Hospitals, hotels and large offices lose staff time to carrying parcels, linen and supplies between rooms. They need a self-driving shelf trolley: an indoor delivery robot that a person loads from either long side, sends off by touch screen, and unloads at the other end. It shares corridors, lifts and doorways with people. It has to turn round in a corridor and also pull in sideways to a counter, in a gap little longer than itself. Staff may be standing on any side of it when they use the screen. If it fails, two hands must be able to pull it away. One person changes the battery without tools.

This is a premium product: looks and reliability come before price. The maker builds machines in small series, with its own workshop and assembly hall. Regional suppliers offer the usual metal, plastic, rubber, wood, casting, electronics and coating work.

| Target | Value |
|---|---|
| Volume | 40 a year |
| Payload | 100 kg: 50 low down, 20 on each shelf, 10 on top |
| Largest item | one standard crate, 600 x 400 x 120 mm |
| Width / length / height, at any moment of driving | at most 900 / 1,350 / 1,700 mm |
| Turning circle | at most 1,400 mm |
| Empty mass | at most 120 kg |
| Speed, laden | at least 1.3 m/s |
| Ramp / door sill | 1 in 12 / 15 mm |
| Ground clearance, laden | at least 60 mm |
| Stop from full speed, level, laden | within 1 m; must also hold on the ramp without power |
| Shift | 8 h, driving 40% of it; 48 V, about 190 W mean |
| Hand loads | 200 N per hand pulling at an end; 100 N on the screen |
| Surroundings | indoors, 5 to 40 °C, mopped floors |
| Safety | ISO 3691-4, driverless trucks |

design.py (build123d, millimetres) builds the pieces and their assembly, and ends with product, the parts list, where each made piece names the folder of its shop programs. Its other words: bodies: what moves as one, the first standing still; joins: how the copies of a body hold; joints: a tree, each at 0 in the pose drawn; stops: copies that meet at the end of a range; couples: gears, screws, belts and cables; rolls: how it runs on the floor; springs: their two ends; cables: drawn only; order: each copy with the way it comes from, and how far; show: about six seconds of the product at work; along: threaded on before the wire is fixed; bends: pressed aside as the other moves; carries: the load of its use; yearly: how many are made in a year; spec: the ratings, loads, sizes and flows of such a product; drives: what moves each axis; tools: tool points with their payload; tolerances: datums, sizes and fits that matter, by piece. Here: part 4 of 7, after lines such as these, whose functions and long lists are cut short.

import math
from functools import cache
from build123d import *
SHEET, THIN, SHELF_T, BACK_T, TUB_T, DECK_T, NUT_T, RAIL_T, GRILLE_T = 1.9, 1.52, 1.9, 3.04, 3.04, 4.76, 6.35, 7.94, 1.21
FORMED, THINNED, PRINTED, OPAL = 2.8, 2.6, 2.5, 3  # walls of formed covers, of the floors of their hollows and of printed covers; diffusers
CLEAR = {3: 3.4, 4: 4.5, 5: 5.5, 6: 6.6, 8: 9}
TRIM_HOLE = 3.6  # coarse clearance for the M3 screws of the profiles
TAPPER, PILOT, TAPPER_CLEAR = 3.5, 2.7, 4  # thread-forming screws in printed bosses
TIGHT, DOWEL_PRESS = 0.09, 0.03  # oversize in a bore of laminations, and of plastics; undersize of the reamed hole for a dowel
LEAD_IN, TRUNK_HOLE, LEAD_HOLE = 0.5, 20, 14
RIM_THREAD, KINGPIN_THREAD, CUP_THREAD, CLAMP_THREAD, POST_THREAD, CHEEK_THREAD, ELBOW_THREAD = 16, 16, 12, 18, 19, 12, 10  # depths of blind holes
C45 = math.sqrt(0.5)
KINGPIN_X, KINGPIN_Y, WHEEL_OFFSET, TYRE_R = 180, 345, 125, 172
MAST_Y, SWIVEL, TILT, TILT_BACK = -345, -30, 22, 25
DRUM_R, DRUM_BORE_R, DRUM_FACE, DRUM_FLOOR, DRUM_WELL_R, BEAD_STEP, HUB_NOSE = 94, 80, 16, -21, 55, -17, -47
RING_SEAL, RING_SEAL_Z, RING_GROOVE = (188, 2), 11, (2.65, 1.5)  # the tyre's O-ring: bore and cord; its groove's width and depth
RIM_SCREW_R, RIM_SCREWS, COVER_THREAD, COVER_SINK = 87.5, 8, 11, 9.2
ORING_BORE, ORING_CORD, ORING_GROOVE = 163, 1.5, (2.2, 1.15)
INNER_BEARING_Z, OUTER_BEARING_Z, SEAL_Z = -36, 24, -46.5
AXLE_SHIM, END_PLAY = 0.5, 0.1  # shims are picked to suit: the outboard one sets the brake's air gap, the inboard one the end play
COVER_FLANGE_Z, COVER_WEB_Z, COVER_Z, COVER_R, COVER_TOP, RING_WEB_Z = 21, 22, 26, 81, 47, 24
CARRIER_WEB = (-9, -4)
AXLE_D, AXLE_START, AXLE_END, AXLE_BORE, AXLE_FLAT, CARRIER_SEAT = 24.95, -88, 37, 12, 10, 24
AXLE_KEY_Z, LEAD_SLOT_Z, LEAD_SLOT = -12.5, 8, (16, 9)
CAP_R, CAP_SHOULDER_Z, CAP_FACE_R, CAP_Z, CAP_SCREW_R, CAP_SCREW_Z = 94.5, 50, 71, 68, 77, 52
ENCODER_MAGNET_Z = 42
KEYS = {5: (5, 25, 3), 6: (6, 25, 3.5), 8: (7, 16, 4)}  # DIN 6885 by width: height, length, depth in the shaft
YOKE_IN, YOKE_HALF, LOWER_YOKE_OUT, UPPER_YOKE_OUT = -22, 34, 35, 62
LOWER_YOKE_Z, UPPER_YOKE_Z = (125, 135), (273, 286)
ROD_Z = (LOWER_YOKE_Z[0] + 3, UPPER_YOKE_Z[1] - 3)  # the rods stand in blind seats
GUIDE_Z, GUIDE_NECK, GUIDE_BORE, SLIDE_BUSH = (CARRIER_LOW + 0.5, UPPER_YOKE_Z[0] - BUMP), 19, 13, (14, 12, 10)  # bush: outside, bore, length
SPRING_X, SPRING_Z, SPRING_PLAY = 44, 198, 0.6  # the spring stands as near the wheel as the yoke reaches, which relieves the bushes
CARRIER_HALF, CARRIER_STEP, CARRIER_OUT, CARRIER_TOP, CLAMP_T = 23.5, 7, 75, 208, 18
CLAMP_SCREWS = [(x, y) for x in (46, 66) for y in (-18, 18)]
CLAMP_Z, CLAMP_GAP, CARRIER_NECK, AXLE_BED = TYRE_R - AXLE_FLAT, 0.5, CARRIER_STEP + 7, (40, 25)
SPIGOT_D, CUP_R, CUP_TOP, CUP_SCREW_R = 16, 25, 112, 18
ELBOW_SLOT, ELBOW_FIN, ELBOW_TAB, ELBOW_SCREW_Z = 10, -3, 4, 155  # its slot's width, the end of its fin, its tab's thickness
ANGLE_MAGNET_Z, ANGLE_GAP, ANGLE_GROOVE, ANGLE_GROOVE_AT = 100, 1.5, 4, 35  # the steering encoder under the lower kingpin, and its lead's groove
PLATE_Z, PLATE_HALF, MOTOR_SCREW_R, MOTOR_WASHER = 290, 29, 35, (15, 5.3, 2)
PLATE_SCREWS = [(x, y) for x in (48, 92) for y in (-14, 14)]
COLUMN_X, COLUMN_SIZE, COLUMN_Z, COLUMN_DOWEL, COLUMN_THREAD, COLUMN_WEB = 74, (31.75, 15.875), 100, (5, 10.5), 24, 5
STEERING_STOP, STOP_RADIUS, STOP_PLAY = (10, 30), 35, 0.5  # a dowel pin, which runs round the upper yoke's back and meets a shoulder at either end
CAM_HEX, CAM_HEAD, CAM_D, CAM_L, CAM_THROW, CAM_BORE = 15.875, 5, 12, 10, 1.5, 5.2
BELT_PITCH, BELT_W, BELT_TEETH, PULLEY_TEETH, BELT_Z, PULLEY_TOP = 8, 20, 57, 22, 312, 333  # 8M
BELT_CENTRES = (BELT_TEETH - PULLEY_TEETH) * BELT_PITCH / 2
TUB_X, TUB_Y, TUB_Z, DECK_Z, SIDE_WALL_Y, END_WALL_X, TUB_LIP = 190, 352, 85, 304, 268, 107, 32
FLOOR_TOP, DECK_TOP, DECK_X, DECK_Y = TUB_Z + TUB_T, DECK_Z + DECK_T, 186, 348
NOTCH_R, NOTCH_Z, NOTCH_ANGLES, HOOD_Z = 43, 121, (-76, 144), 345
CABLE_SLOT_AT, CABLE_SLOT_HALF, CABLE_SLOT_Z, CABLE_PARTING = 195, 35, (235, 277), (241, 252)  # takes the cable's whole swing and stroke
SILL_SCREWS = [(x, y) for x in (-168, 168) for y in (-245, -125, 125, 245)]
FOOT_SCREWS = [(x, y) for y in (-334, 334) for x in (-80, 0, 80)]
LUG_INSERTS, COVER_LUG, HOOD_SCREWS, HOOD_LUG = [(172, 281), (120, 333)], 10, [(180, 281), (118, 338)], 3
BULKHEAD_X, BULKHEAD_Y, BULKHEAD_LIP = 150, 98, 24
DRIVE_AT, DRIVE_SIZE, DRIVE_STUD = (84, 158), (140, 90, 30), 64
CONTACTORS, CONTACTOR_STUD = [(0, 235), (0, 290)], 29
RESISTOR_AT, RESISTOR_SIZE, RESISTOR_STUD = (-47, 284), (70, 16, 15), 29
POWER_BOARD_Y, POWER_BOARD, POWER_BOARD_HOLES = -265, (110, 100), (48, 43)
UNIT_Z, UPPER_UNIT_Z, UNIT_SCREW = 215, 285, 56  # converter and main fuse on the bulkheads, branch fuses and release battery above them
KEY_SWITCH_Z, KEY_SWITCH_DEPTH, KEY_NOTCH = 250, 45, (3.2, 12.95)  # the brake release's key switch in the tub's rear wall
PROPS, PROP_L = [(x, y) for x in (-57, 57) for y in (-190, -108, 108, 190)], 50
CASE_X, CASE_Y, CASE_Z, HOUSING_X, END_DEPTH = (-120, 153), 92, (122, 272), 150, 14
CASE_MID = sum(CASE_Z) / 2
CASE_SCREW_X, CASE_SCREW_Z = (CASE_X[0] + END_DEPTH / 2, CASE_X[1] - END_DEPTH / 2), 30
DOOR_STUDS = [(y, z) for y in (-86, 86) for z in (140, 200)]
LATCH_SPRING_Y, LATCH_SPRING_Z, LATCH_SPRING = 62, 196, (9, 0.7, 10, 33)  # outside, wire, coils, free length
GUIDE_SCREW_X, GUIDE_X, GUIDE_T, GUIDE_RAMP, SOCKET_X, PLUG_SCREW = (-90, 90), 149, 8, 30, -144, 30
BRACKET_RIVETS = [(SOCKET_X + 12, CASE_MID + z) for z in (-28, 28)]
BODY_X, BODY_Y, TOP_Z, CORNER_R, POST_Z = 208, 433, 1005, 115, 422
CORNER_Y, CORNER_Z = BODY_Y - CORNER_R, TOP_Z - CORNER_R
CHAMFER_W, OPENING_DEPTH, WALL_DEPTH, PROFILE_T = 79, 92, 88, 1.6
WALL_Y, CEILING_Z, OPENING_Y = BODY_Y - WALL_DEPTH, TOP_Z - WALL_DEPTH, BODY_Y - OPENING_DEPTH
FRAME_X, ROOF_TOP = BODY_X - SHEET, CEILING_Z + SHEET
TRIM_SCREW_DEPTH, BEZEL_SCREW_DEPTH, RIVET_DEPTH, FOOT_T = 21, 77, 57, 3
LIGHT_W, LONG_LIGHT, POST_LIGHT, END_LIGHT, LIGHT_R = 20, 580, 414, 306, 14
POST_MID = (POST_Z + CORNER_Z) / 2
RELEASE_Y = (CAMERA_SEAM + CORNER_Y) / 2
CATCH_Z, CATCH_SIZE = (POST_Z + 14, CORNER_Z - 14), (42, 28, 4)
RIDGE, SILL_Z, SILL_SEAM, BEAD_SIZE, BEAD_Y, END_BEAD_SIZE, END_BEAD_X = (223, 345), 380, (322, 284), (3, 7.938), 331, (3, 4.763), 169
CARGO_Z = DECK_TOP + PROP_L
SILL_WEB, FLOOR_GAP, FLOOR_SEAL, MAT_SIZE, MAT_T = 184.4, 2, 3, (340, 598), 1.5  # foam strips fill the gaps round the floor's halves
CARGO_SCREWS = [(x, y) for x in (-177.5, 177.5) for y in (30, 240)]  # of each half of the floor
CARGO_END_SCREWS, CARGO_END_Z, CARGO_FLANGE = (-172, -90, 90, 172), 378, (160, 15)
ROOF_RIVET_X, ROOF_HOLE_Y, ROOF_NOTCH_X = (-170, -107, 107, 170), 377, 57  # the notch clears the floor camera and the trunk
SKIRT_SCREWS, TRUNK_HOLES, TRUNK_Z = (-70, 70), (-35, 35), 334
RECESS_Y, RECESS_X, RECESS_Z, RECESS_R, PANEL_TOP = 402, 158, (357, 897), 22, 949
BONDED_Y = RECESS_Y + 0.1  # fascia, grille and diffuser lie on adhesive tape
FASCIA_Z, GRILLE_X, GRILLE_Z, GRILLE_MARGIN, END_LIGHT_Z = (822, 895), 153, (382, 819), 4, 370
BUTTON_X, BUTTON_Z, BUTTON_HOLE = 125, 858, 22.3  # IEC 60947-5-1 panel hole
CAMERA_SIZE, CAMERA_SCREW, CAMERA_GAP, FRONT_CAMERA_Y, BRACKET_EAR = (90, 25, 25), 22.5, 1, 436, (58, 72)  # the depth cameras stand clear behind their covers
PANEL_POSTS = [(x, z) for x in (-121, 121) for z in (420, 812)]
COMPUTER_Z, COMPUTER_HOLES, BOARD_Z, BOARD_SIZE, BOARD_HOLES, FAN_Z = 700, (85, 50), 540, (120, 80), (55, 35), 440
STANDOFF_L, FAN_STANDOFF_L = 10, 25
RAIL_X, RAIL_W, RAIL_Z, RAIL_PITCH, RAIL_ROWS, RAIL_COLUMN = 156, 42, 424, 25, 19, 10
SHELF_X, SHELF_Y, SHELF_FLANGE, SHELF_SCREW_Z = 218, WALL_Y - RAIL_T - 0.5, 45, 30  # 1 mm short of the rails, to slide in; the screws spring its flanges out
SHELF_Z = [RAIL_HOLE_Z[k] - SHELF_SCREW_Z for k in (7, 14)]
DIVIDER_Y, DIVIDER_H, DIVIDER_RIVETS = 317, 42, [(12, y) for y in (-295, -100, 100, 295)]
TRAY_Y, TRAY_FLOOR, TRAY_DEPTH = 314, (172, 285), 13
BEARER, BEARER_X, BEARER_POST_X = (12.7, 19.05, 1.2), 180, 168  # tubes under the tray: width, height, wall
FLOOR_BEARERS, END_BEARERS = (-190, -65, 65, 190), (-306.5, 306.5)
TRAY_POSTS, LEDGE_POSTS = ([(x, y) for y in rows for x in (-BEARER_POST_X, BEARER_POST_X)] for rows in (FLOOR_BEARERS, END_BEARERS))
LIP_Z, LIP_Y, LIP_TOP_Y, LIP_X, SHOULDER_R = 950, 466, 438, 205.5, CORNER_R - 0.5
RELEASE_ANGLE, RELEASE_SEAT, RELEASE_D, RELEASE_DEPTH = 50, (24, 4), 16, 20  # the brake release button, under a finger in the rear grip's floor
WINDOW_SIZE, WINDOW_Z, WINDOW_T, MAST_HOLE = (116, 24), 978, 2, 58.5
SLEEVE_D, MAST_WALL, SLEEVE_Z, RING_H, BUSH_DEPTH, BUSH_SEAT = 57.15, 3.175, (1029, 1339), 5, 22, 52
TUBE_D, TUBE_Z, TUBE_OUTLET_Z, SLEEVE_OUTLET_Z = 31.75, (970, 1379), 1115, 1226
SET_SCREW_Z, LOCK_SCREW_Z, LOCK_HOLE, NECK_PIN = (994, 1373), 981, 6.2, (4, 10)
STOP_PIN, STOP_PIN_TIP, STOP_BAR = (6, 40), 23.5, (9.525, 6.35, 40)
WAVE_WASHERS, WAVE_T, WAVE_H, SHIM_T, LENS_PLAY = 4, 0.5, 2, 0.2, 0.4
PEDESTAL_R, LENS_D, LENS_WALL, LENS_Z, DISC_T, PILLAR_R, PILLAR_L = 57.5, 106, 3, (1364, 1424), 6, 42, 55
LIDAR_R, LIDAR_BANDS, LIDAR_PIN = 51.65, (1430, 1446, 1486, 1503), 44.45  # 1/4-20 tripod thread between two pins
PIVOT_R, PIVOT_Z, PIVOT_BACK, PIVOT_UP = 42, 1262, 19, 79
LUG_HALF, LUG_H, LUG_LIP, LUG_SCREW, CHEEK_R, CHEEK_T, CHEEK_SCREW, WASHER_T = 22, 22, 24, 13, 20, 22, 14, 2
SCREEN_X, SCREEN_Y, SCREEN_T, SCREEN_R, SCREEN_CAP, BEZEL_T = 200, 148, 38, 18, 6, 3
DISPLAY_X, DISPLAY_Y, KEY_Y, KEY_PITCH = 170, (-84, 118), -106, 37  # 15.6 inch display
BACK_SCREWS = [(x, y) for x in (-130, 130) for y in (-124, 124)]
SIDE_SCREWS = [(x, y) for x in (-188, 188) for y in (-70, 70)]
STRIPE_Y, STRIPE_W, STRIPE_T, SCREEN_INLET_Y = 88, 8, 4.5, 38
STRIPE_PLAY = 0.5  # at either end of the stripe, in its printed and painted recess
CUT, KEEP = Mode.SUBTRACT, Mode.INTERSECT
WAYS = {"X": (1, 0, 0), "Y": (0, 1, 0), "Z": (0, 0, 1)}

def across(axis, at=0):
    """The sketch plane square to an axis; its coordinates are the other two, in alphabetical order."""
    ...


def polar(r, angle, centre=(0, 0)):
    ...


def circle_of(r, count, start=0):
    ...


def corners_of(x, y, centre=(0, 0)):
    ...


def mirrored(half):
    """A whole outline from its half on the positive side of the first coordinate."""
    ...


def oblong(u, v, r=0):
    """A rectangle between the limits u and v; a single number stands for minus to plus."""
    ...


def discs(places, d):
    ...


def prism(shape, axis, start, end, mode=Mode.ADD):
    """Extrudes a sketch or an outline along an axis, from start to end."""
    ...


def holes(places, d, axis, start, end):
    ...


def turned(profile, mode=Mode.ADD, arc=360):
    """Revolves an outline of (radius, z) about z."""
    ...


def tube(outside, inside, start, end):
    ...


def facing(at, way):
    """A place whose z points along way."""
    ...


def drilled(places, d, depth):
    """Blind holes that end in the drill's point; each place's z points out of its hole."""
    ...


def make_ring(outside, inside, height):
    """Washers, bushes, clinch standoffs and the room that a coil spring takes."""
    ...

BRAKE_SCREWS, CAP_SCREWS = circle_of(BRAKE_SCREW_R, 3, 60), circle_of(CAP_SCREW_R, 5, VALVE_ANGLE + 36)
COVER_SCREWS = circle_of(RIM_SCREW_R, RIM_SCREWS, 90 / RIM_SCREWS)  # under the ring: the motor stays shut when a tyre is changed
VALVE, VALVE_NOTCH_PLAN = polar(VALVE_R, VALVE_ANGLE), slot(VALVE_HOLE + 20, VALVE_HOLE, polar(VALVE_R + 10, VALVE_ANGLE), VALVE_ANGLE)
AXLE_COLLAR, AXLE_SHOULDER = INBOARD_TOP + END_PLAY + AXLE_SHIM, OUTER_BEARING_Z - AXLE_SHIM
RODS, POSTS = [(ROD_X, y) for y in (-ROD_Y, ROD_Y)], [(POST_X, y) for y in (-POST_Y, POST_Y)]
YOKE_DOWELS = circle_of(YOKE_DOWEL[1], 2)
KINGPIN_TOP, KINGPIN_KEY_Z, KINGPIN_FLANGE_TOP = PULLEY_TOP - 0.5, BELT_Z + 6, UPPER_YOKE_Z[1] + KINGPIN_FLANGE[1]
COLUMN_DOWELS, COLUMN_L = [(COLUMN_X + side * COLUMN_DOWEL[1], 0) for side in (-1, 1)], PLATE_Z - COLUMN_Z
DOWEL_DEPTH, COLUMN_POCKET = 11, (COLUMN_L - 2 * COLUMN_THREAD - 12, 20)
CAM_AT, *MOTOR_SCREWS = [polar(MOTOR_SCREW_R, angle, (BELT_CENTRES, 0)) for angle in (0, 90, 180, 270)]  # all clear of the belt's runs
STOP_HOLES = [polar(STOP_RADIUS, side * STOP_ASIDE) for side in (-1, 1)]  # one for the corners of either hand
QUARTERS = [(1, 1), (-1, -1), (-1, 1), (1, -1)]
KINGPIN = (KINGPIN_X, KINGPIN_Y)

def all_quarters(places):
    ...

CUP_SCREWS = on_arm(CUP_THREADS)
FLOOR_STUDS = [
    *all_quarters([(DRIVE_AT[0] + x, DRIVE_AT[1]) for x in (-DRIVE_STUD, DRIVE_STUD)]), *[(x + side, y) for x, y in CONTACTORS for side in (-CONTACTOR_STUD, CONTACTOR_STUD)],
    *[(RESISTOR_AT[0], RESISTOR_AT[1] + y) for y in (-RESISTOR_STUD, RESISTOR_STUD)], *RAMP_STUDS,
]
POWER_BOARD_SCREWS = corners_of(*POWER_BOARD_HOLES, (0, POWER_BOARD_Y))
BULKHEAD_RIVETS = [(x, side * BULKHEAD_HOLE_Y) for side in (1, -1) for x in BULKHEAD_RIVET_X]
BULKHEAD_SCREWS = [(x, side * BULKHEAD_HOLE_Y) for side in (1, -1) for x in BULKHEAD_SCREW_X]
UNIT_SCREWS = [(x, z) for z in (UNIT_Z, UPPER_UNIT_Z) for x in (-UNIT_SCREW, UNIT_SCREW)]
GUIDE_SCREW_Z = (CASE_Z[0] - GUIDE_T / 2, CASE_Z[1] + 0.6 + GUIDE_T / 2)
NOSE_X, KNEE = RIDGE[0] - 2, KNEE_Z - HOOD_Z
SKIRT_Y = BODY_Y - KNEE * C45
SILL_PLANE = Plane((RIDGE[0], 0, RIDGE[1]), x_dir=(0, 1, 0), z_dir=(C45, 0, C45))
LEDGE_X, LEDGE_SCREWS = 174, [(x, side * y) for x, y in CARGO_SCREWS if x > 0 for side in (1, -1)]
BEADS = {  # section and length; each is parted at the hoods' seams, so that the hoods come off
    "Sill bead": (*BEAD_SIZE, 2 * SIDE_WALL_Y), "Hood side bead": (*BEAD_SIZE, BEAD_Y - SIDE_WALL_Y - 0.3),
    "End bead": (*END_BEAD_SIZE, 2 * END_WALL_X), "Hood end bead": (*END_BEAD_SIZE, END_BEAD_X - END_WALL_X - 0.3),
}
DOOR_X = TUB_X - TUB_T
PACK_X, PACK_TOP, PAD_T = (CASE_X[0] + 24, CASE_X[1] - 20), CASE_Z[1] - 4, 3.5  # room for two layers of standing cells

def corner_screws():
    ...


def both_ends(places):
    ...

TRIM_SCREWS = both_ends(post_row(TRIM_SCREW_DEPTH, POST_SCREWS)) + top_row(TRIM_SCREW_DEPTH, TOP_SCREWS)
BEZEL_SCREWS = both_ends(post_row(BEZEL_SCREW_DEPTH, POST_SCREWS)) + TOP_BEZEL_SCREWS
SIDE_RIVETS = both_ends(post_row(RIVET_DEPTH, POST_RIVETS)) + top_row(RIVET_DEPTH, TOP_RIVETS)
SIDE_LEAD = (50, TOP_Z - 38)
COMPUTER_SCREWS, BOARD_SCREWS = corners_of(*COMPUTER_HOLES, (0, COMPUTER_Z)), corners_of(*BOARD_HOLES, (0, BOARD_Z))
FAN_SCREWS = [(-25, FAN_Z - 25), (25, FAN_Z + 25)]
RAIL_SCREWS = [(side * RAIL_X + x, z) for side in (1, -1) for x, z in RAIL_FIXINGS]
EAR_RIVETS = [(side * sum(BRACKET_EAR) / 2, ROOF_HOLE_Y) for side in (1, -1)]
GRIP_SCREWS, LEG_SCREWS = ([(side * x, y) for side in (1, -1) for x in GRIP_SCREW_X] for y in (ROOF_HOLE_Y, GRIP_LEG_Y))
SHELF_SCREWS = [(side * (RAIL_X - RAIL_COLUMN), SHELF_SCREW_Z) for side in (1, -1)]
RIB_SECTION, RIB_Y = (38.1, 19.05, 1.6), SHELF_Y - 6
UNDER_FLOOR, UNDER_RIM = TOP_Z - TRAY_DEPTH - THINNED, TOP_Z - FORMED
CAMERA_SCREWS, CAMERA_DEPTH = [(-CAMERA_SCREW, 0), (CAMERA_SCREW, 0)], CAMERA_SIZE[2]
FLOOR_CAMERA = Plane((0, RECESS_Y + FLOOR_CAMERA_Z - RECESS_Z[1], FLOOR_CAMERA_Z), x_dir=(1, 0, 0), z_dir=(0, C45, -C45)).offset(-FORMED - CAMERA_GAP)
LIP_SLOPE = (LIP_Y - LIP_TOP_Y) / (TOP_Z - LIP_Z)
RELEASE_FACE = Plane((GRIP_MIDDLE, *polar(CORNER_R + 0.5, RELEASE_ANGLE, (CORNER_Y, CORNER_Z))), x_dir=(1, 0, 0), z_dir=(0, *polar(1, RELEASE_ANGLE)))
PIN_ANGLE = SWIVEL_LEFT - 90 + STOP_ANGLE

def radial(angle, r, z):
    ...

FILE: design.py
def make_mast_tube():
    with BuildPart() as mast:
        tube(TUBE_D, TUBE_D - 2 * MAST_WALL, *TUBE_Z)
        holes([(0, TUBE_OUTLET_Z)], 14, "Y", 0, TUBE_D)
        holes([(0, LOCK_SCREW_Z)], LOCK_HOLE, "Y", 0, TUBE_D)
        holes([(0, SET_SCREW_Z[1])], NECK_PIN[0], "Y", -TUBE_D, 0)
        with Locations(radial(PIN_ANGLE, 0, PIVOT_Z)):
            Cylinder((STOP_PIN[0] - DOWEL_PRESS) / 2, 2 * TUBE_D, mode=CUT)
    return mast.part


LUG_SCREW_Z = (PIVOT_Z - LUG_SCREW, PIVOT_Z + LUG_SCREW)


def make_mast_sleeve():
    with BuildPart() as sleeve:
        tube(SLEEVE_D, SLEEVE_D - 2 * MAST_WALL, *SLEEVE_Z)
        for end, way in zip(SLEEVE_Z, (1, -1)):  # bored seats of the bushes
            holes([(0, 0)], BUSH_SEAT, "Z", *sorted((end, end + way * (BUSH_DEPTH + 1))))
        holes([(0, z) for z in LUG_SCREW_Z], CLEAR[5], "Y", -SLEEVE_D, 0)
        holes([(0, SLEEVE_OUTLET_Z)], 14, "Y", -SLEEVE_D, 0)
    return sleeve.part


def make_stop_bar():  # nut of the lug's screws, and the swivel's stop
    with BuildPart() as bar:
        Box(*STOP_BAR)
        holes([(0, z) for z in (-LUG_SCREW, LUG_SCREW)], 5, "Y", -STOP_BAR[1], STOP_BAR[1])
    return bar.part


BUSH_R = (BUSH_SEAT + TIGHT) / 2
MAST_BUSH_OUTSIDE = [(BUSH_R - 1, BUSH_DEPTH), (BUSH_R, BUSH_DEPTH - 2), (BUSH_R, 0), (SLEEVE_D / 2, 0), (SLEEVE_D / 2, -RING_H)]
MAST_BUSH_INSIDE = [(TUBE_D / 2 + 0.625, BUSH_DEPTH), (TUBE_D / 2 + 0.125, BUSH_DEPTH - LEAD_IN), (TUBE_D / 2 + 0.125, -RING_H)]


def make_mast_bush():
    with BuildPart() as bush:
        turned(MAST_BUSH_OUTSIDE + MAST_BUSH_INSIDE[::-1])
    return bush.part

def make_wave_washer():
    def wave(r):
        return Edge.make_spline([(*polar(r, a), (WAVE_H - WAVE_T) / 2 * (1 + math.cos(math.radians(3 * a)))) for a in range(0, 360, 10)], periodic=True)

    with BuildPart() as washer:
        extrude(Face.make_surface_from_curves(wave(17.5), wave(20.8)), amount=WAVE_T, dir=(0, 0, 1))
    return washer.part


NECK_Z, LENS_SEAT_R, PILLAR_Z = SLEEVE_Z[1] + RING_H, LENS_D / 2 - LENS_WALL - 0.15, (sum(LENS_Z) - PILLAR_L) / 2
NECK_RIM, WAVE_TOP = NECK_Z + 1.2, NECK_Z + SHIM_T + WAVE_H + (WAVE_WASHERS - 1) * WAVE_T  # the nested washers press with 300 N
NECK_UNDER = [(SLEEVE_D / 2, NECK_RIM), (SLEEVE_D / 2, NECK_Z + 6), (34, LENS_Z[0] - DISC_T), (PEDESTAL_R - 1.5, LENS_Z[0] - DISC_T), (PEDESTAL_R, LENS_Z[0] - DISC_T + 1.5)]
NECK_OVER = [(22, TUBE_Z[1] + 3), (22, PILLAR_Z), (LENS_SEAT_R - LEAD_IN, PILLAR_Z), (LENS_SEAT_R, PILLAR_Z - LEAD_IN), (LENS_SEAT_R, LENS_Z[0]), (PEDESTAL_R, LENS_Z[0])]
NECK_INSIDE = [(21, NECK_RIM), (21, WAVE_TOP), (TUBE_D / 2 + 0.55, WAVE_TOP), (TUBE_D / 2 + 0.05, WAVE_TOP + LEAD_IN), (TUBE_D / 2 + 0.05, TUBE_Z[1]), (10, TUBE_Z[1]), (10, TUBE_Z[1] + 3)]
PILLARS = circle_of(PILLAR_R, 3, 30)


def make_mast_neck():
    with BuildPart() as neck:
        turned(NECK_UNDER + NECK_OVER[::-1] + NECK_INSIDE[::-1])
        holes(PILLARS, CLEAR[4], "Z", NECK_Z, PILLAR_Z)
        holes([(0, SET_SCREW_Z[1])], 6, "Y", 0, 22)
        holes([(0, SET_SCREW_Z[1])], NECK_PIN[0] - DOWEL_PRESS, "Y", -22, 0)  # a dowel sets the lidar's heading and holds the neck down
    return neck.part


def make_signal_lens():
    return make_ring(LENS_D, LENS_D - 2 * LENS_WALL, LENS_Z[1] - LENS_Z[0] - LENS_PLAY)


LIDAR_PLATE_OUTSIDE = [(LENS_SEAT_R - LEAD_IN, PILLAR_Z + PILLAR_L), (LENS_SEAT_R, PILLAR_Z + PILLAR_L + LEAD_IN), (LENS_SEAT_R, LENS_Z[1]), (PEDESTAL_R, LENS_Z[1]), (PEDESTAL_R, LIDAR_BANDS[0] - 2), (PEDESTAL_R - 2, LIDAR_BANDS[0])]
LIDAR_PINS, LIDAR_LEAD, LIDAR_HOLE = [(-LIDAR_PIN, 0), (LIDAR_PIN, 0)], (0, 22), 6.8


def make_lidar_plate():
    z = PILLAR_Z + PILLAR_L, LIDAR_BANDS[0]
    with BuildPart() as plate:
        turned([(LIDAR_HOLE / 2, z[0]), *LIDAR_PLATE_OUTSIDE, (LIDAR_HOLE / 2, z[1])])
        holes(PILLARS, 4, "Z", *z)
        holes(LIDAR_PINS, 4 - DOWEL_PRESS, "Z", *z)
        holes([LIDAR_LEAD], 14, "Z", *z)
    return plate.part


def make_lidar_base():
    with BuildPart() as base:
        tube(2 * LIDAR_R, 0, *LIDAR_BANDS[:2])
        holes([(0, 0)], 6.35, "Z", LIDAR_BANDS[0], LIDAR_BANDS[0] + 9)
        holes(LIDAR_PINS, 4.1, "Z", LIDAR_BANDS[0], LIDAR_BANDS[0] + 6)
    return base.part


def make_lidar_window():
    with BuildPart() as window:
        tube(2 * LIDAR_R - 1.5, 0, *LIDAR_BANDS[1:3])
    return window.part


def make_lidar_cap():
    with BuildPart() as cap:
        turned([(0, LIDAR_BANDS[2]), (LIDAR_R, LIDAR_BANDS[2]), (LIDAR_R, LIDAR_BANDS[3], 2), (0, LIDAR_BANDS[3])])
    return cap.part


# ---------------------------------------------------------------- Screen
LUG_OUTLINE = [
    (-LUG_LIP, PIVOT_Z - LUG_H), (-PIVOT_R - PIVOT_BACK, PIVOT_Z - LUG_H),
    (-PIVOT_R - (PIVOT_BACK - LUG_H * math.sin(math.radians(TILT_BACK))) / math.cos(math.radians(TILT_BACK)), PIVOT_Z + LUG_H), (-LUG_LIP, PIVOT_Z + LUG_H),
]  # its two front corners stop the screen's back
LUG_SEAT_R, PIVOT_HOLE = 38, 8.1


def make_tilt_lug():
    with BuildPart() as lug:
        prism(LUG_OUTLINE, "X", -LUG_HALF, LUG_HALF)
        holes([(0, 0)], SLEEVE_D, "Z", PIVOT_Z - LUG_H, PIVOT_Z + LUG_H)
        holes([(-PIVOT_R, PIVOT_Z)], PIVOT_HOLE, "X", -LUG_HALF, LUG_HALF)
        holes([(0, z) for z in LUG_SCREW_Z], CLEAR[5], "Y", -70, 0)
        holes([(0, z) for z in LUG_SCREW_Z], 10, "Y", -70, -LUG_SEAT_R)
    return lug.part


CHEEK_FLOOR, FLAT_WASHER_T, DISC_STEEL, DISC_T_FITTED = 5, 1.6, 0.9, 0.99  # two nested disc springs a side press with 2 kN: 7 N m
PLUG_D, PLUG_BORE, PLUG_FLOOR, PLUG_GROOVE, PULL_HOLE = 22, 19, -1.5, (-3, -1.5), 2.5  # two ribs grip; a hook pulls it out
PLUG_OUTSIDE = [(PLUG_D / 2 - 0.3, -4), ((PLUG_D + TIGHT) / 2, -3.5), ((PLUG_D + TIGHT) / 2, 0)]


def make_tilt_cheek():
    """About the tilt axis; it stands on the screen's back at y = PIVOT_BACK."""
    with BuildPart() as cheek:
        prism([(-CHEEK_R, PIVOT_BACK), (-CHEEK_R, 0), (CHEEK_R, 0), (CHEEK_R, PIVOT_BACK)], "Z", 0, CHEEK_T)
        prism(discs([(0, 0)], 2 * CHEEK_R), "Z", 0, CHEEK_T)
        prism(oblong(CHEEK_R, (PIVOT_BACK, 2 * CHEEK_R)), "Z", 0, CHEEK_T, CUT)
        holes([(0, 0)], PIVOT_HOLE, "Z", 0, CHEEK_T)
        holes([(0, 0)], PLUG_D, "Z", CHEEK_FLOOR, CHEEK_T)
        drilled([facing((x, PIVOT_BACK, CHEEK_T / 2), (0, 1, 0)) for x in (-CHEEK_SCREW, CHEEK_SCREW)], 5, CHEEK_THREAD)
    return cheek.part


def make_hinge_plug():
    with BuildPart() as plug:
        turned([(PULL_HOLE / 2, PLUG_FLOOR), (PLUG_BORE / 2, PLUG_FLOOR), (PLUG_BORE / 2, -4), *PLUG_OUTSIDE, (PULL_HOLE / 2, 0)])
        turned(oblong((PLUG_D / 2 - 0.4, PLUG_D), PLUG_GROOVE), CUT)
    return plug.part


def make_disc_spring():  # DIN 2093 A 16, squeezed by 0.26 of its 1.25
    with BuildPart() as spring:
        turned([(8, 0), (8, DISC_STEEL), (4.1, DISC_T_FITTED), (4.1, DISC_T_FITTED - DISC_STEEL)])
    return spring.part


SCREEN_FACE, SCREEN_FLAT, SCREEN_IN = SCREEN_T / 2, SCREEN_Y - SCREEN_R, SCREEN_X - SCREEN_CAP
CHEEK_X = LUG_HALF + WASHER_T
CHEEK_SCREWS = corners_of(CHEEK_X + CHEEK_T / 2, CHEEK_SCREW, (0, PIVOT_UP))


def screen_outline(inset=0):
    return oblong(SCREEN_Y - inset, SCREEN_FACE - inset, SCREEN_R - inset)


def make_screen_rail():
    with BuildPart() as rail:
        prism(screen_outline(), "X", -SCREEN_IN, SCREEN_IN)
        prism(screen_outline(PROFILE_T), "X", -SCREEN_IN, SCREEN_IN, CUT)
        prism(oblong((-SCREEN_Y, SCREEN_FLAT), SCREEN_FACE), "X", -SCREEN_IN, SCREEN_IN, CUT)
        for z in ((SCREEN_FACE - BEZEL_T - PROFILE_T, SCREEN_FACE - 1), (1 - SCREEN_FACE, BACK_T + FOOT_T - SCREEN_FACE)):
            prism(oblong((SCREEN_FLAT, SCREEN_FLAT + PROFILE_T), z), "X", -SCREEN_IN, SCREEN_IN)
        prism(oblong((SCREEN_FLAT - 6, SCREEN_FLAT), (SCREEN_FACE - BEZEL_T - PROFILE_T, SCREEN_FACE - BEZEL_T)), "X", -SCREEN_IN, SCREEN_IN)  # ledges of bezel and back
        prism(oblong((SCREEN_FLAT - 12, SCREEN_FLAT), (BACK_T - SCREEN_FACE, BACK_T + FOOT_T - SCREEN_FACE)), "X", -SCREEN_IN, SCREEN_IN)
        holes([p for p in BACK_SCREWS if p[1] > 0], 3, "Z", -SCREEN_FACE, 0)
    return rail.part


def make_screen_cap():
    with BuildPart() as cap:
        prism(screen_outline(), "X", SCREEN_IN, SCREEN_X)
        prism(oblong(SCREEN_FLAT - 13, (BACK_T - SCREEN_FACE, SCREEN_FACE - BEZEL_T)), "X", SCREEN_IN - 11, SCREEN_IN)
        prism(oblong(SCREEN_FLAT - 16, (BACK_T + 13 - SCREEN_FACE, SCREEN_FACE - BEZEL_T - 3)), "X", SCREEN_IN - 11, SCREEN_X - PRINTED, CUT)
        prism(oblong(STRIPE_Y + STRIPE_PLAY, (-SCREEN_FACE - 5, STRIPE_W + 0.2 - SCREEN_FACE), 4.2), "X", SCREEN_X - STRIPE_T, SCREEN_X, CUT)
        holes([p for p in SIDE_SCREWS if p[0] > 0], PILOT, "Z", -SCREEN_FACE, 0)
    return cap.part


def make_screen_stripe():
    with BuildPart() as stripe:
        prism(mirrored([(STRIPE_Y, -SCREEN_FACE), (STRIPE_Y, STRIPE_W - SCREEN_FACE, 4)]), "X", SCREEN_X - STRIPE_T, SCREEN_X + 0.5)
    return stripe.part


SCREEN_KEYS = [(KEY_PITCH * k, KEY_Y) for k in range(-2, 3)]


def make_screen_bezel():
    with BuildPart() as bezel:
        prism(oblong(SCREEN_IN - 0.2, SCREEN_FLAT - 0.2), "Z", SCREEN_FACE - BEZEL_T, SCREEN_FACE)
        prism(oblong(DISPLAY_X, DISPLAY_Y, 2), "Z", 0, SCREEN_FACE, CUT)
        holes(SCREEN_KEYS, 19, "Z", 0, SCREEN_FACE)
    return bezel.part


def make_screen_back():
    with BuildPart() as back:
        prism(oblong(SCREEN_IN - 0.2, SCREEN_FLAT - 0.2, 1), "Z", -SCREEN_FACE, BACK_T - SCREEN_FACE)
        for places, d in ((BACK_SCREWS, TRIM_HOLE), (SIDE_SCREWS, TAPPER_CLEAR), (CHEEK_SCREWS, CLEAR[5]), ([(0, SCREEN_INLET_Y)], LEAD_HOLE)):
            holes(places, d, "Z", -SCREEN_FACE, 0)
    return back.part


def make_display():
    with BuildPart() as display:
        prism(oblong(DISPLAY_X + 10, (DISPLAY_Y[0] - 8, DISPLAY_Y[1] + 5), 2), "Z", SCREEN_FACE - BEZEL_T - 10, SCREEN_FACE - BEZEL_T)
        prism(oblong(70, (-70, 0), 3), "Z", -6, SCREEN_FACE - BEZEL_T - 10)  # its controller
    return display.part


def make_keypad():
    with BuildPart() as keypad:
        prism(oblong(2 * KEY_PITCH + 14, (KEY_Y - 12, KEY_Y + 12), 3), "Z", SCREEN_FACE - BEZEL_T - 3, SCREEN_FACE - BEZEL_T)
        prism(discs(SCREEN_KEYS, 18), "Z", SCREEN_FACE - BEZEL_T, SCREEN_FACE - 0.5)
    return keypad.part


# ---------------------------------------------------------------- Places
HERE, TWICE = [Location()], [Location(), Rot(0, 0, 180)]
FLIP = Rot(180, 0, 0)


def on(axis, at, places, way=1):
    """Places on the plane square to an axis, each with its z along that axis or against it."""
    plane = across(axis, at)
    return [facing(plane.from_local_coords(p), Vector(WAYS[axis]) * way) for p in places]


def at_z(z, way=1):
    return on("Z", z, [(0, 0)], way)


def each(frames, places):
    return [frame * place for frame in frames for place in places]


def frame(origin, x, z):
    return Plane(origin, x_dir=x, z_dir=z).location


def key_place(width, shaft_d, z):
    return [frame((shaft_d / 2 - KEYS[width][2], 0, z), (0, 0, 1), (1, 0, 0))]


KINGPINS = all_quarters([KINGPIN])
UPRIGHTS = [Pos(x, y) * Rot(0, 0, 0 if x > 0 else 180) for x, y in KINGPINS]
WHEELS = each(UPRIGHTS, [Pos(WHEEL_OFFSET, 0, TYRE_R) * Rot(0, 90, 0)])
ARMS = [Pos(x, y) * Rot(0, 0, math.degrees(math.atan2(-sy, -sx))) for (x, y), (sx, sy) in zip(KINGPINS, QUARTERS)]
MOTORS = each(ARMS, [Pos(BELT_CENTRES, 0)])
MAST = Pos(0, MAST_Y)
SLEEVE = MAST * Rot(0, 0, SWIVEL)
HINGE = SLEEVE * Pos(0, -PIVOT_R, PIVOT_Z) * Rot(90 - TILT, 0, 0)
SCREEN = HINGE * Pos(0, -PIVOT_UP, PIVOT_BACK + SCREEN_FACE)
CHEEKS = each(TWICE, [frame((CHEEK_X, 0, 0), (0, 1, 0), (1, 0, 0))])
REAR, FRONT = TWICE[:1], TWICE[1:]

ROTOR = {
    "Rim": HERE, "Tyre": HERE, "Magnet ring": HERE, "Motor cover": HERE, "Rim ring": HERE, "Hub cap": HERE, "Brake armature": HERE,
    "Axle seal": at_z(SEAL_Z), "Motor O-ring": at_z(DRUM_FACE - ORING_GROOVE[1] / 2), "Encoder magnet": at_z(ENCODER_MAGNET_Z),
    "Inboard bearing outer ring": at_z(INNER_BEARING_Z), "Outboard bearing outer ring": at_z(OUTER_BEARING_Z),
    "Rim screw": on("Z", RING_WEB_Z, circle_of(RIM_SCREW_R, RIM_SCREWS)), "Hub cap screw": on("Z", CAP_SCREW_Z, CAP_SCREWS),
    "Armature screw": on("Z", COVER_Z, BRAKE_SCREWS), "Motor cover screw": on("Z", COVER_FLANGE_Z - 0.12, COVER_SCREWS),
    "Tyre valve": on("Z", DRUM_FACE, [VALVE]), "Tyre O-ring": at_z(RING_SEAL_Z + RING_GROOVE[0] / 2),
}
STATOR = {
    "Axle": HERE, "Stator carrier": HERE, "Stator stack": HERE, "Stator windings": HERE, "Brake magnet": HERE, "Wheel encoder": HERE, "Lead potting": HERE, "Slot liner": HERE,
    "Brake shim": at_z(AXLE_SHOULDER), "End play shim": at_z(AXLE_COLLAR - AXLE_SHIM), "Axle key": key_place(8, CARRIER_SEAT, AXLE_KEY_Z), "Brake screw": on("Z", CARRIER_WEB[0], BRAKE_SCREWS, -1),
    "Inboard bearing inner ring": at_z(INNER_BEARING_Z), "Outboard bearing inner ring": at_z(OUTER_BEARING_Z),
}
CARRIER = {
    "Axle carrier": HERE, "Axle clamp": HERE, "Clamp screw": on("Z", CLAMP_Z - CLAMP_T, CLAMP_SCREWS, -1),
    "Lead elbow": HERE, "Elbow screw": on("X", YOKE_IN - ELBOW_TAB, [(0, ELBOW_SCREW_Z)], -1),
    "Guide tube": [Pos(*p) for p in RODS], "Guide bush": each([Pos(*p) for p in RODS], at_z(GUIDE_Z[0] + SLIDE_BUSH[2], -1) + at_z(GUIDE_Z[1] - SLIDE_BUSH[2])),
}
UPRIGHT = {
    "Lower yoke": HERE, "Upper yoke": HERE, "Upper kingpin": HERE, "Lower kingpin": HERE, "Kingpin pulley": HERE,
    "Post": [Pos(*p, LOWER_YOKE_Z[1]) for p in POSTS], "Guide rod": on("Z", ROD_Z[0], RODS), "Road spring": [Pos(SPRING_X, 0, SPRING_Z)],
    "Lower post screw": on("Z", LOWER_YOKE_Z[0], POSTS, -1), "Upper post screw": on("Z", UPPER_YOKE_Z[1], POSTS), "Bump stop": [Pos(SPRING_X, 0, UPPER_YOKE_Z[0])],
    "Rebound pad": at_z(LOWER_YOKE_Z[1]), "Yoke dowel": on("Z", UPPER_YOKE_Z[0], YOKE_DOWELS), "Pulley key": key_place(6, 20, KINGPIN_KEY_Z),
    "Kingpin washer": at_z(PULLEY_TOP), "Kingpin screw": at_z(PULLEY_TOP + 1.5), "Steering magnet": at_z(ANGLE_MAGNET_Z),
    "Upper bearing inner ring": at_z(PLATE_Z), "Lower bearing inner ring": at_z(CUP_TOP - 9),
}
ARM = {
    "Steering plate": HERE, "Steering belt": HERE, "Steering encoder": HERE, "Bearing cup": HERE, "Corner column": [Pos(COLUMN_X, 0, COLUMN_Z)],
    "Upper bearing outer ring": at_z(PLATE_Z), "Lower bearing outer ring": at_z(CUP_TOP - 9),
    "Column foot dowel": on("Z", COLUMN_Z + DOWEL_DEPTH - 2, COLUMN_DOWELS, -1), "Column head dowel": on("Z", PLATE_Z - DOWEL_DEPTH + 2, COLUMN_DOWELS),
    "Column foot screw": on("Z", FLOOR_TOP, [(COLUMN_X, 0)], -1), "Column head screw": on("Z", DECK_Z, [(COLUMN_X, 0)]),
    "Belt cam": [Pos(CAM_AT[0], CAM_THROW, DECK_Z)], "Cam screw": on("Z", DECK_Z + CAM_HEAD, [CAM_AT]),
    "Motor washer": on("Z", DECK_Z, MOTOR_SCREWS), "Motor screw": on("Z", DECK_Z + MOTOR_WASHER[2], MOTOR_SCREWS), "Plate screw": on("Z", DECK_TOP, PLATE_SCREWS),
}
HANDED = {
    "Steering motor": [motor * Rot(0, 0, 45 * sx * sy) for motor, (sx, sy) in zip(MOTORS, QUARTERS)],
    "Steering stop": [arm * Pos(*STOP_HOLES[sx != sy], DECK_Z - STEERING_STOP[1]) for arm, (sx, sy) in zip(ARMS, QUARTERS)],
    "Lead brush": [upright * Rot(0, 0, CABLE_SLOT_AT * sx * sy) for upright, (sx, sy) in zip(UPRIGHTS, QUARTERS)],
}
MOTOR_SHAFT = {"Steering shaft": HERE, "Torque limiter": HERE, "Motor pulley": HERE, "Motor pulley washer": at_z(PULLEY_TOP), "Motor pulley screw": at_z(PULLEY_TOP + 1.2)}

BULKHEAD_BACK = BULKHEAD_Y + SHEET
ON_BULKHEAD, ABOVE_IT = ([frame((0, BULKHEAD_BACK, z), (1, 0, 0), (0, 1, 0))] for z in (UNIT_Z, UPPER_UNIT_Z))
PLUG_SCREWS = [(y, CASE_MID) for y in (-PLUG_SCREW, PLUG_SCREW)]
KEY_SWITCH = [frame((0, TUB_Y, KEY_SWITCH_Z), (-1, 0, 0), (0, 1, 0))]
SIDE_BEAD_AT, END_BEAD_AT = Pos(NOSE_X, 0, HOOD_Z - 0.7), Pos(0, SKIRT_Y, HOOD_Z - 0.7) * Rot(0, 0, 90)
CHASSIS = {
    "Tub": HERE, "Deck": HERE, "Bulkhead": TWICE, "Socket bracket": HERE, "Sill": TWICE, "End skirt": TWICE,
    "Corner cover left": TWICE, "Corner cover right": TWICE, "Corner hood left": TWICE, "Corner hood right": TWICE,
    "Battery ramp": HERE, "Lead saddle": TWICE, "Cup screw": on("Z", TUB_Z, all_quarters(CUP_SCREWS), -1),
    "Key switch head": KEY_SWITCH, "Key switch nut": each(KEY_SWITCH, at_z(-TUB_T - 5)), "Key switch contacts": KEY_SWITCH,
    "Cover insert": on("Z", FLOOR_TOP, all_quarters(LUG_INSERTS), -1), "Cover screw": on("Z", TUB_Z, all_quarters(LUG_INSERTS), -1),
    "Floor stud": on("Z", TUB_Z, FLOOR_STUDS), "Hood screw": on("Z", DECK_TOP + HOOD_LUG, all_quarters(HOOD_SCREWS)),
    "Tub clinch nut": on("Z", DECK_Z - TUB_T, SILL_SCREWS, -1), "End clinch nut": on("Z", DECK_Z - TUB_T, FOOT_SCREWS, -1),
    "Bulkhead clinch nut": on("Z", DECK_Z - SHEET, BULKHEAD_SCREWS, -1),
    "Unit clinch nut": each(TWICE, on("Y", BULKHEAD_Y, UNIT_SCREWS, -1)), "Socket clinch nut": on("X", SOCKET_X - SHEET, PLUG_SCREWS, -1),
    "Bulkhead rivet": on("Z", TUB_Z, BULKHEAD_RIVETS, -1), "Bracket rivet": on("Y", BULKHEAD_BACK, BRACKET_RIVETS) + on("Y", -BULKHEAD_BACK, BRACKET_RIVETS, -1),
    "Battery guide": each(TWICE, [Pos(0, BULKHEAD_Y, CASE_Z[0]), Pos(0, BULKHEAD_Y, GUIDE_SCREW_Z[1] - GUIDE_T / 2) * Rot(0, 180, 0)]),
    "Guide screw": each(TWICE, on("Y", BULKHEAD_BACK, [(x, z) for x in GUIDE_SCREW_X for z in GUIDE_SCREW_Z])),
    "Battery socket": [frame((SOCKET_X, 0, CASE_MID), (0, 1, 0), (1, 0, 0))], "Socket screw": on("X", SOCKET_X + 3, PLUG_SCREWS),
    "Main fuse": ON_BULKHEAD, "Converter": each(FRONT, ON_BULKHEAD), "Release battery": ABOVE_IT, "Branch fuses": each(FRONT, ABOVE_IT),
    "Unit screw": each(TWICE, on("Y", BULKHEAD_BACK + 3, UNIT_SCREWS)),
    "Servo drive": [Pos(*p, FLOOR_TOP) for p in all_quarters([DRIVE_AT])], "Contactor": [Pos(*p, FLOOR_TOP) for p in CONTACTORS],
    "Precharge resistor": [Pos(*RESISTOR_AT, FLOOR_TOP) * Rot(0, 0, 90)], "Drive nut": on("Z", FLOOR_TOP + 3, FLOOR_STUDS),
    "Power board": [Pos(0, POWER_BOARD_Y, TUB_Z + STANDOFF_L)], "Power board standoff": on("Z", TUB_Z, POWER_BOARD_SCREWS),
    "Power board screw": on("Z", TUB_Z + STANDOFF_L + 1.6, POWER_BOARD_SCREWS),
    "Deck screw": on("Z", DECK_TOP, BULKHEAD_SCREWS), "Sill screw": on("Z", DECK_TOP + FOOT_T, SILL_SCREWS), "Floor prop": on("Z", DECK_TOP, PROPS),
    "Sill bead": each(TWICE, [SIDE_BEAD_AT]), "End bead": each(TWICE, [END_BEAD_AT]),
    "Hood side bead": [TWICE[sx < 0] * SIDE_BEAD_AT * Pos(0, sx * sy * (BEAD_Y - BEADS["Hood side bead"][2] / 2)) for sx, sy in QUARTERS],
    "Hood end bead": [TWICE[sy < 0] * END_BEAD_AT * Pos(0, -sx * sy * (END_BEAD_X - BEADS["Hood end bead"][2] / 2)) for sx, sy in QUARTERS],
}

BATTERY = {
    "Battery shell": [Pos(0, 0, CASE_Z[0]), Pos(0, 0, CASE_Z[1]) * FLIP], "Battery end": HERE, "Latch housing": HERE, "Battery door": HERE, "Cell pack": HERE, "Charge gauge": HERE,
    "Pack pad": [Pos(sum(PACK_X) / 2, 0, CASE_Z[1] - THIN - PAD_T)],
    "Case screw": [p for way in (1, -1) for p in on("Y", way * CASE_Y, [(x, CASE_MID + z) for x in CASE_SCREW_X for z in (-CASE_SCREW_Z, CASE_SCREW_Z)], way)],
    "Battery plug": [frame((CASE_X[0], 0, CASE_MID), (0, 1, 0), (-1, 0, 0))], "Plug screw": on("X", CASE_X[0] - 3, PLUG_SCREWS, -1),
    "Door stud": on("X", TUB_X, DOOR_STUDS, -1), "Door nut": on("X", DOOR_X - 10, DOOR_STUDS, -1),
    "Latch spring": on("Z", LATCH_SPRING_Z, [(DOOR_X - 7, y) for y in (-LATCH_SPRING_Y, LATCH_SPRING_Y)]),
}

# Frames of the surround on the left side: x along a profile, y up its silver face, z inward from it.
TOP_FRAME = frame((BODY_X, 0, TOP_Z), (0, 1, 0), (-C45, 0, -C45))
POST_FRAMES = [frame((BODY_X, end * BODY_Y, POST_MID), (0, 0, -end), (-C45, -end * C45, 0)) for end in (1, -1)]
TOPS, SIDE_POSTS = each(TWICE, [TOP_FRAME]), each(TWICE, POST_FRAMES)
TOP_BEZELS = each(TOPS, [Pos(x, 0) for x in (-RELEASE_Y, RELEASE_Y)])
CORNERS = each(TWICE, [frame((BODY_X, CORNER_Y, CORNER_Z), (0, 1, 0), (1, 0, 0)), frame((BODY_X, -CORNER_Y, CORNER_Z), (0, 0, 1), (1, 0, 0))])
SILLS = each(TWICE, [SILL_PLANE.location])
END_LIGHTS = each(TWICE, [frame((0, BONDED_Y + OPAL, END_LIGHT_Z + LIGHT_W / 2), (1, 0, 0), (0, 1, 0))])
DIFFUSER, STRIP = [Pos(0, CHAMFER_W, OPAL) * Rot(0, 0, 180)], [Pos(0, CHAMFER_W - 9, 7)]
WALL_BACK, PANEL_BACK, FASCIA_Y = WALL_Y + SHEET, RECESS_Y - THINNED, BONDED_Y + TUB_T
TRAY_Z, LONG_STRIP, POST_STRIP, END_STRIP = TOP_Z - TRAY_DEPTH, 520, 400, 270
STOP_BUTTONS = each(TWICE, on("Y", FASCIA_Y, [(BUTTON_X, BUTTON_Z)]))
RIB_X = 70
SIDE_SEAL, SEAM_SEAL = (2 * OPENING_Y, 3), (2 * LEDGE_X - 1, 15)
FRONT_CAMERA = FRONT[0] * frame((0, FRONT_CAMERA_Y, WINDOW_Z), (1, 0, 0), (0, 1, 0))
CAMERA_WINDOW = Plane((0, LIP_TOP_Y + (TOP_Z - WINDOW_Z) * LIP_SLOPE - FORMED * math.hypot(1, LIP_SLOPE), WINDOW_Z), x_dir=(1, 0, 0), z_dir=(0, 1, LIP_SLOPE))


def on_wall(x, z, off):
    return [frame((x, WALL_Y + off, z), (1, 0, 0), (0, 1, 0))]


BODY = {
    "End wall": TWICE, "Side plate": TWICE, "Roof": HERE, "Cargo floor": TWICE, "Floor mat": [Pos(0, 0, CARGO_Z + SHEET)],
    "Floor side seal": each(TWICE, [Pos(SILL_WEB, 0, CARGO_Z)]), "Floor seam seal": [Pos(0, FLOOR_GAP / 2, CARGO_Z + SHEET - SEAM_SEAL[1]) * Rot(0, 0, 90)],
    "Wall screw": on("Z", DECK_TOP + SHEET, FOOT_SCREWS), "Skirt screw": each(TWICE, on("Y", WALL_Y, [(x, TRUNK_Z) for x in SKIRT_SCREWS], -1)),
    "Grommet": each(TWICE, on("Y", WALL_BACK, [(x, TRUNK_Z) for x in TRUNK_HOLES])), "Side grommet": each(TWICE, on("X", BODY_X, [SIDE_LEAD])),
    "Wall clinch nut": each(TWICE, on("Y", WALL_BACK, [(x, CARGO_END_Z) for x in CARGO_END_SCREWS])),
    "Floor end screw": each(TWICE, on("Y", WALL_Y - SHEET, [(x, CARGO_END_Z) for x in CARGO_END_SCREWS], -1)), "Floor screw": each(TWICE, on("Z", CARGO_Z + SHEET, CARGO_SCREWS)),
    "Roof rivet": each(TWICE, on("Z", ROOF_TOP, [(x, ROOF_HOLE_Y) for x in ROOF_RIVET_X])), "Side rivet": each(TWICE, on("X", BODY_X, SIDE_RIVETS)),
    "Shelf rail": each(TWICE, [Pos(x, WALL_Y, RAIL_Z) for x in (RAIL_X, -RAIL_X)]), "Rail screw": each(TWICE, on("Y", WALL_BACK, RAIL_SCREWS)),
    "Lower shelf": [Pos(0, 0, SHELF_Z[0])], "Upper shelf": [Pos(0, 0, SHELF_Z[1])], "Divider": [Pos(0, 0, SHELF_Z[1] + SHELF_T)],
    "Divider rivet": on("Z", SHELF_Z[1] + SHELF_T + SHEET, DIVIDER_RIVETS), "Shelf rib": [Pos(x, 0, z - RIB_SECTION[1] / 2) for z in SHELF_Z for x in (-RIB_X, RIB_X)],
    "Shelf screw": each(TWICE, on("Y", SHELF_Y - SHELF_T, [(x, z + up) for z in SHELF_Z for x, up in SHELF_SCREWS], -1)),
    "Top trim": TOPS, "Post trim": SIDE_POSTS, "Top bezel": TOP_BEZELS, "Camera bezel": TOPS, "Post bezel": SIDE_POSTS, "Corner trim": CORNERS, "Corner bezel": CORNERS,
    "Foot bezel left": TWICE, "Foot bezel right": TWICE, "Foot trim left": TWICE, "Foot trim right": TWICE,
    "Trim screw": each(TWICE, on("X", FRAME_X, TRIM_SCREWS, -1)), "Bezel screw": each(TWICE, on("X", FRAME_X - SHEET, BEZEL_SCREWS, -1)),
    "Corner screw": each(TWICE, on("X", FRAME_X, both_ends(corner_screws()[:1]), -1) + on("X", FRAME_X - SHEET, both_ends(corner_screws()[1:]), -1)),
    "Long diffuser": each(TOPS, DIFFUSER) + each(SILLS, [Pos(0, 1)]), "Post diffuser": each(SIDE_POSTS, DIFFUSER), "End diffuser": END_LIGHTS,
    "Long light strip": each(TOPS, STRIP) + each(SILLS, [Pos(0, 11, -10)]), "Post light strip": each(SIDE_POSTS, STRIP),
    "End light strip": each(END_LIGHTS, [Pos(0, LIGHT_W / 2, -OPAL - 3)]),
    "Side camera": TOPS, "Door release": TOP_BEZELS,
    "Door catch": each(SIDE_POSTS, [Pos(z - POST_MID, 0) for z in CATCH_Z]),
    "End panel": TWICE, "Panel post": each(TWICE, on("Y", PANEL_BACK, PANEL_POSTS, -1)), "Panel screw": each(TWICE, on("Y", WALL_Y, PANEL_POSTS, -1)),
    "Rear fascia": REAR, "Front fascia": FRONT, "Air filter": TWICE,
    **{grille: each(end, on_wall(0, sum(GRILLE_Z) / 2, BONDED_Y - WALL_Y)) for grille, end in (("Grille", FRONT), ("Rear grille", REAR))},
    "Floor camera": each(TWICE, [FLOOR_CAMERA.location]), "Front camera": [FRONT_CAMERA], "Rear camera bracket": REAR, "Front camera bracket": FRONT,
    "Camera screw": each([*each(TWICE, [FLOOR_CAMERA.location]), FRONT_CAMERA], on("Z", -CAMERA_DEPTH - SHEET, CAMERA_SCREWS, -1)), "Ear rivet": each(TWICE, on("Z", ROOF_TOP + SHEET, EAR_RIVETS)),
    "Stop button body": STOP_BUTTONS, "Stop button contacts": STOP_BUTTONS, "Stop button nut": each(STOP_BUTTONS, at_z(-TUB_T - 6)),
    "Power button": on("Y", FASCIA_Y, [(-BUTTON_X, BUTTON_Z)]), "Power button nut": on("Y", BONDED_Y, [(-BUTTON_X, BUTTON_Z)], -1),
    "Unit standoff": each(TWICE, on("Y", WALL_Y, COMPUTER_SCREWS)), "Board standoff": each(TWICE, on("Y", WALL_Y, BOARD_SCREWS)), "Fan standoff": each(TWICE, on("Y", WALL_Y, FAN_SCREWS)),
    "Computer": each(FRONT, on_wall(0, COMPUTER_Z, STANDOFF_L)), "Router": on_wall(0, COMPUTER_Z, STANDOFF_L),
    "Interface board": each(each(FRONT, on_wall(0, BOARD_Z, STANDOFF_L)), [Rot(0, 0, 180)]), "Safety controller": on_wall(0, BOARD_Z, STANDOFF_L),
    "Fan": each(TWICE, on_wall(0, FAN_Z, FAN_STANDOFF_L)), "Loudspeaker": each(FRONT, on_wall(70, FAN_Z, SHEET)),
    "Computer screw": each(TWICE, on("Y", WALL_Y + STANDOFF_L + 2, COMPUTER_SCREWS)), "Fan screw": each(TWICE, on("Y", WALL_Y + FAN_STANDOFF_L + 15, FAN_SCREWS)),
    "Board screw": on("Y", WALL_Y + STANDOFF_L + 2, BOARD_SCREWS) + each(FRONT, on("Y", WALL_Y + STANDOFF_L + 1.6, BOARD_SCREWS)),
    "Top tray": HERE, "Tray mat": [Pos(0, 0, TRAY_Z)], "Tray screw": on("Z", CEILING_Z, TRAY_POSTS + LEDGE_POSTS, -1),
    "Tray post": [Pos(*p, ROOF_TOP) for p in TRAY_POSTS], "Ledge post": [Pos(*p, ROOF_TOP) for p in LEDGE_POSTS],
    "Tray bearer": [Pos(0, y, under - BEARER[1] / 2) for rows, under in ((FLOOR_BEARERS, UNDER_FLOOR), (END_BEARERS, UNDER_RIM)) for y in rows],
    "Release button": [RELEASE_FACE.location], "Release button nut": [RELEASE_FACE.offset(-RELEASE_SEAT[1]).location * FLIP],
    "Rear lip": REAR, "Front lip": FRONT, "Camera window": each(FRONT, [CAMERA_WINDOW.location]),
    "Rear grip liner left": REAR, "Rear grip liner right": REAR, "Front grip liner left": FRONT, "Front grip liner right": FRONT,
    "Grip insert": on("Z", ROOF_TOP, [(x, end * y) for end in (1, -1) for x, y in sorted(GRIP_SCREWS + LEG_SCREWS, reverse=True)], -1),
    "Grip screw": each(TWICE, on("Z", CEILING_Z - SHEET, GRIP_SCREWS, -1)), "Grip leg screw": each(TWICE, on("Z", CEILING_Z, LEG_SCREWS, -1)),
}
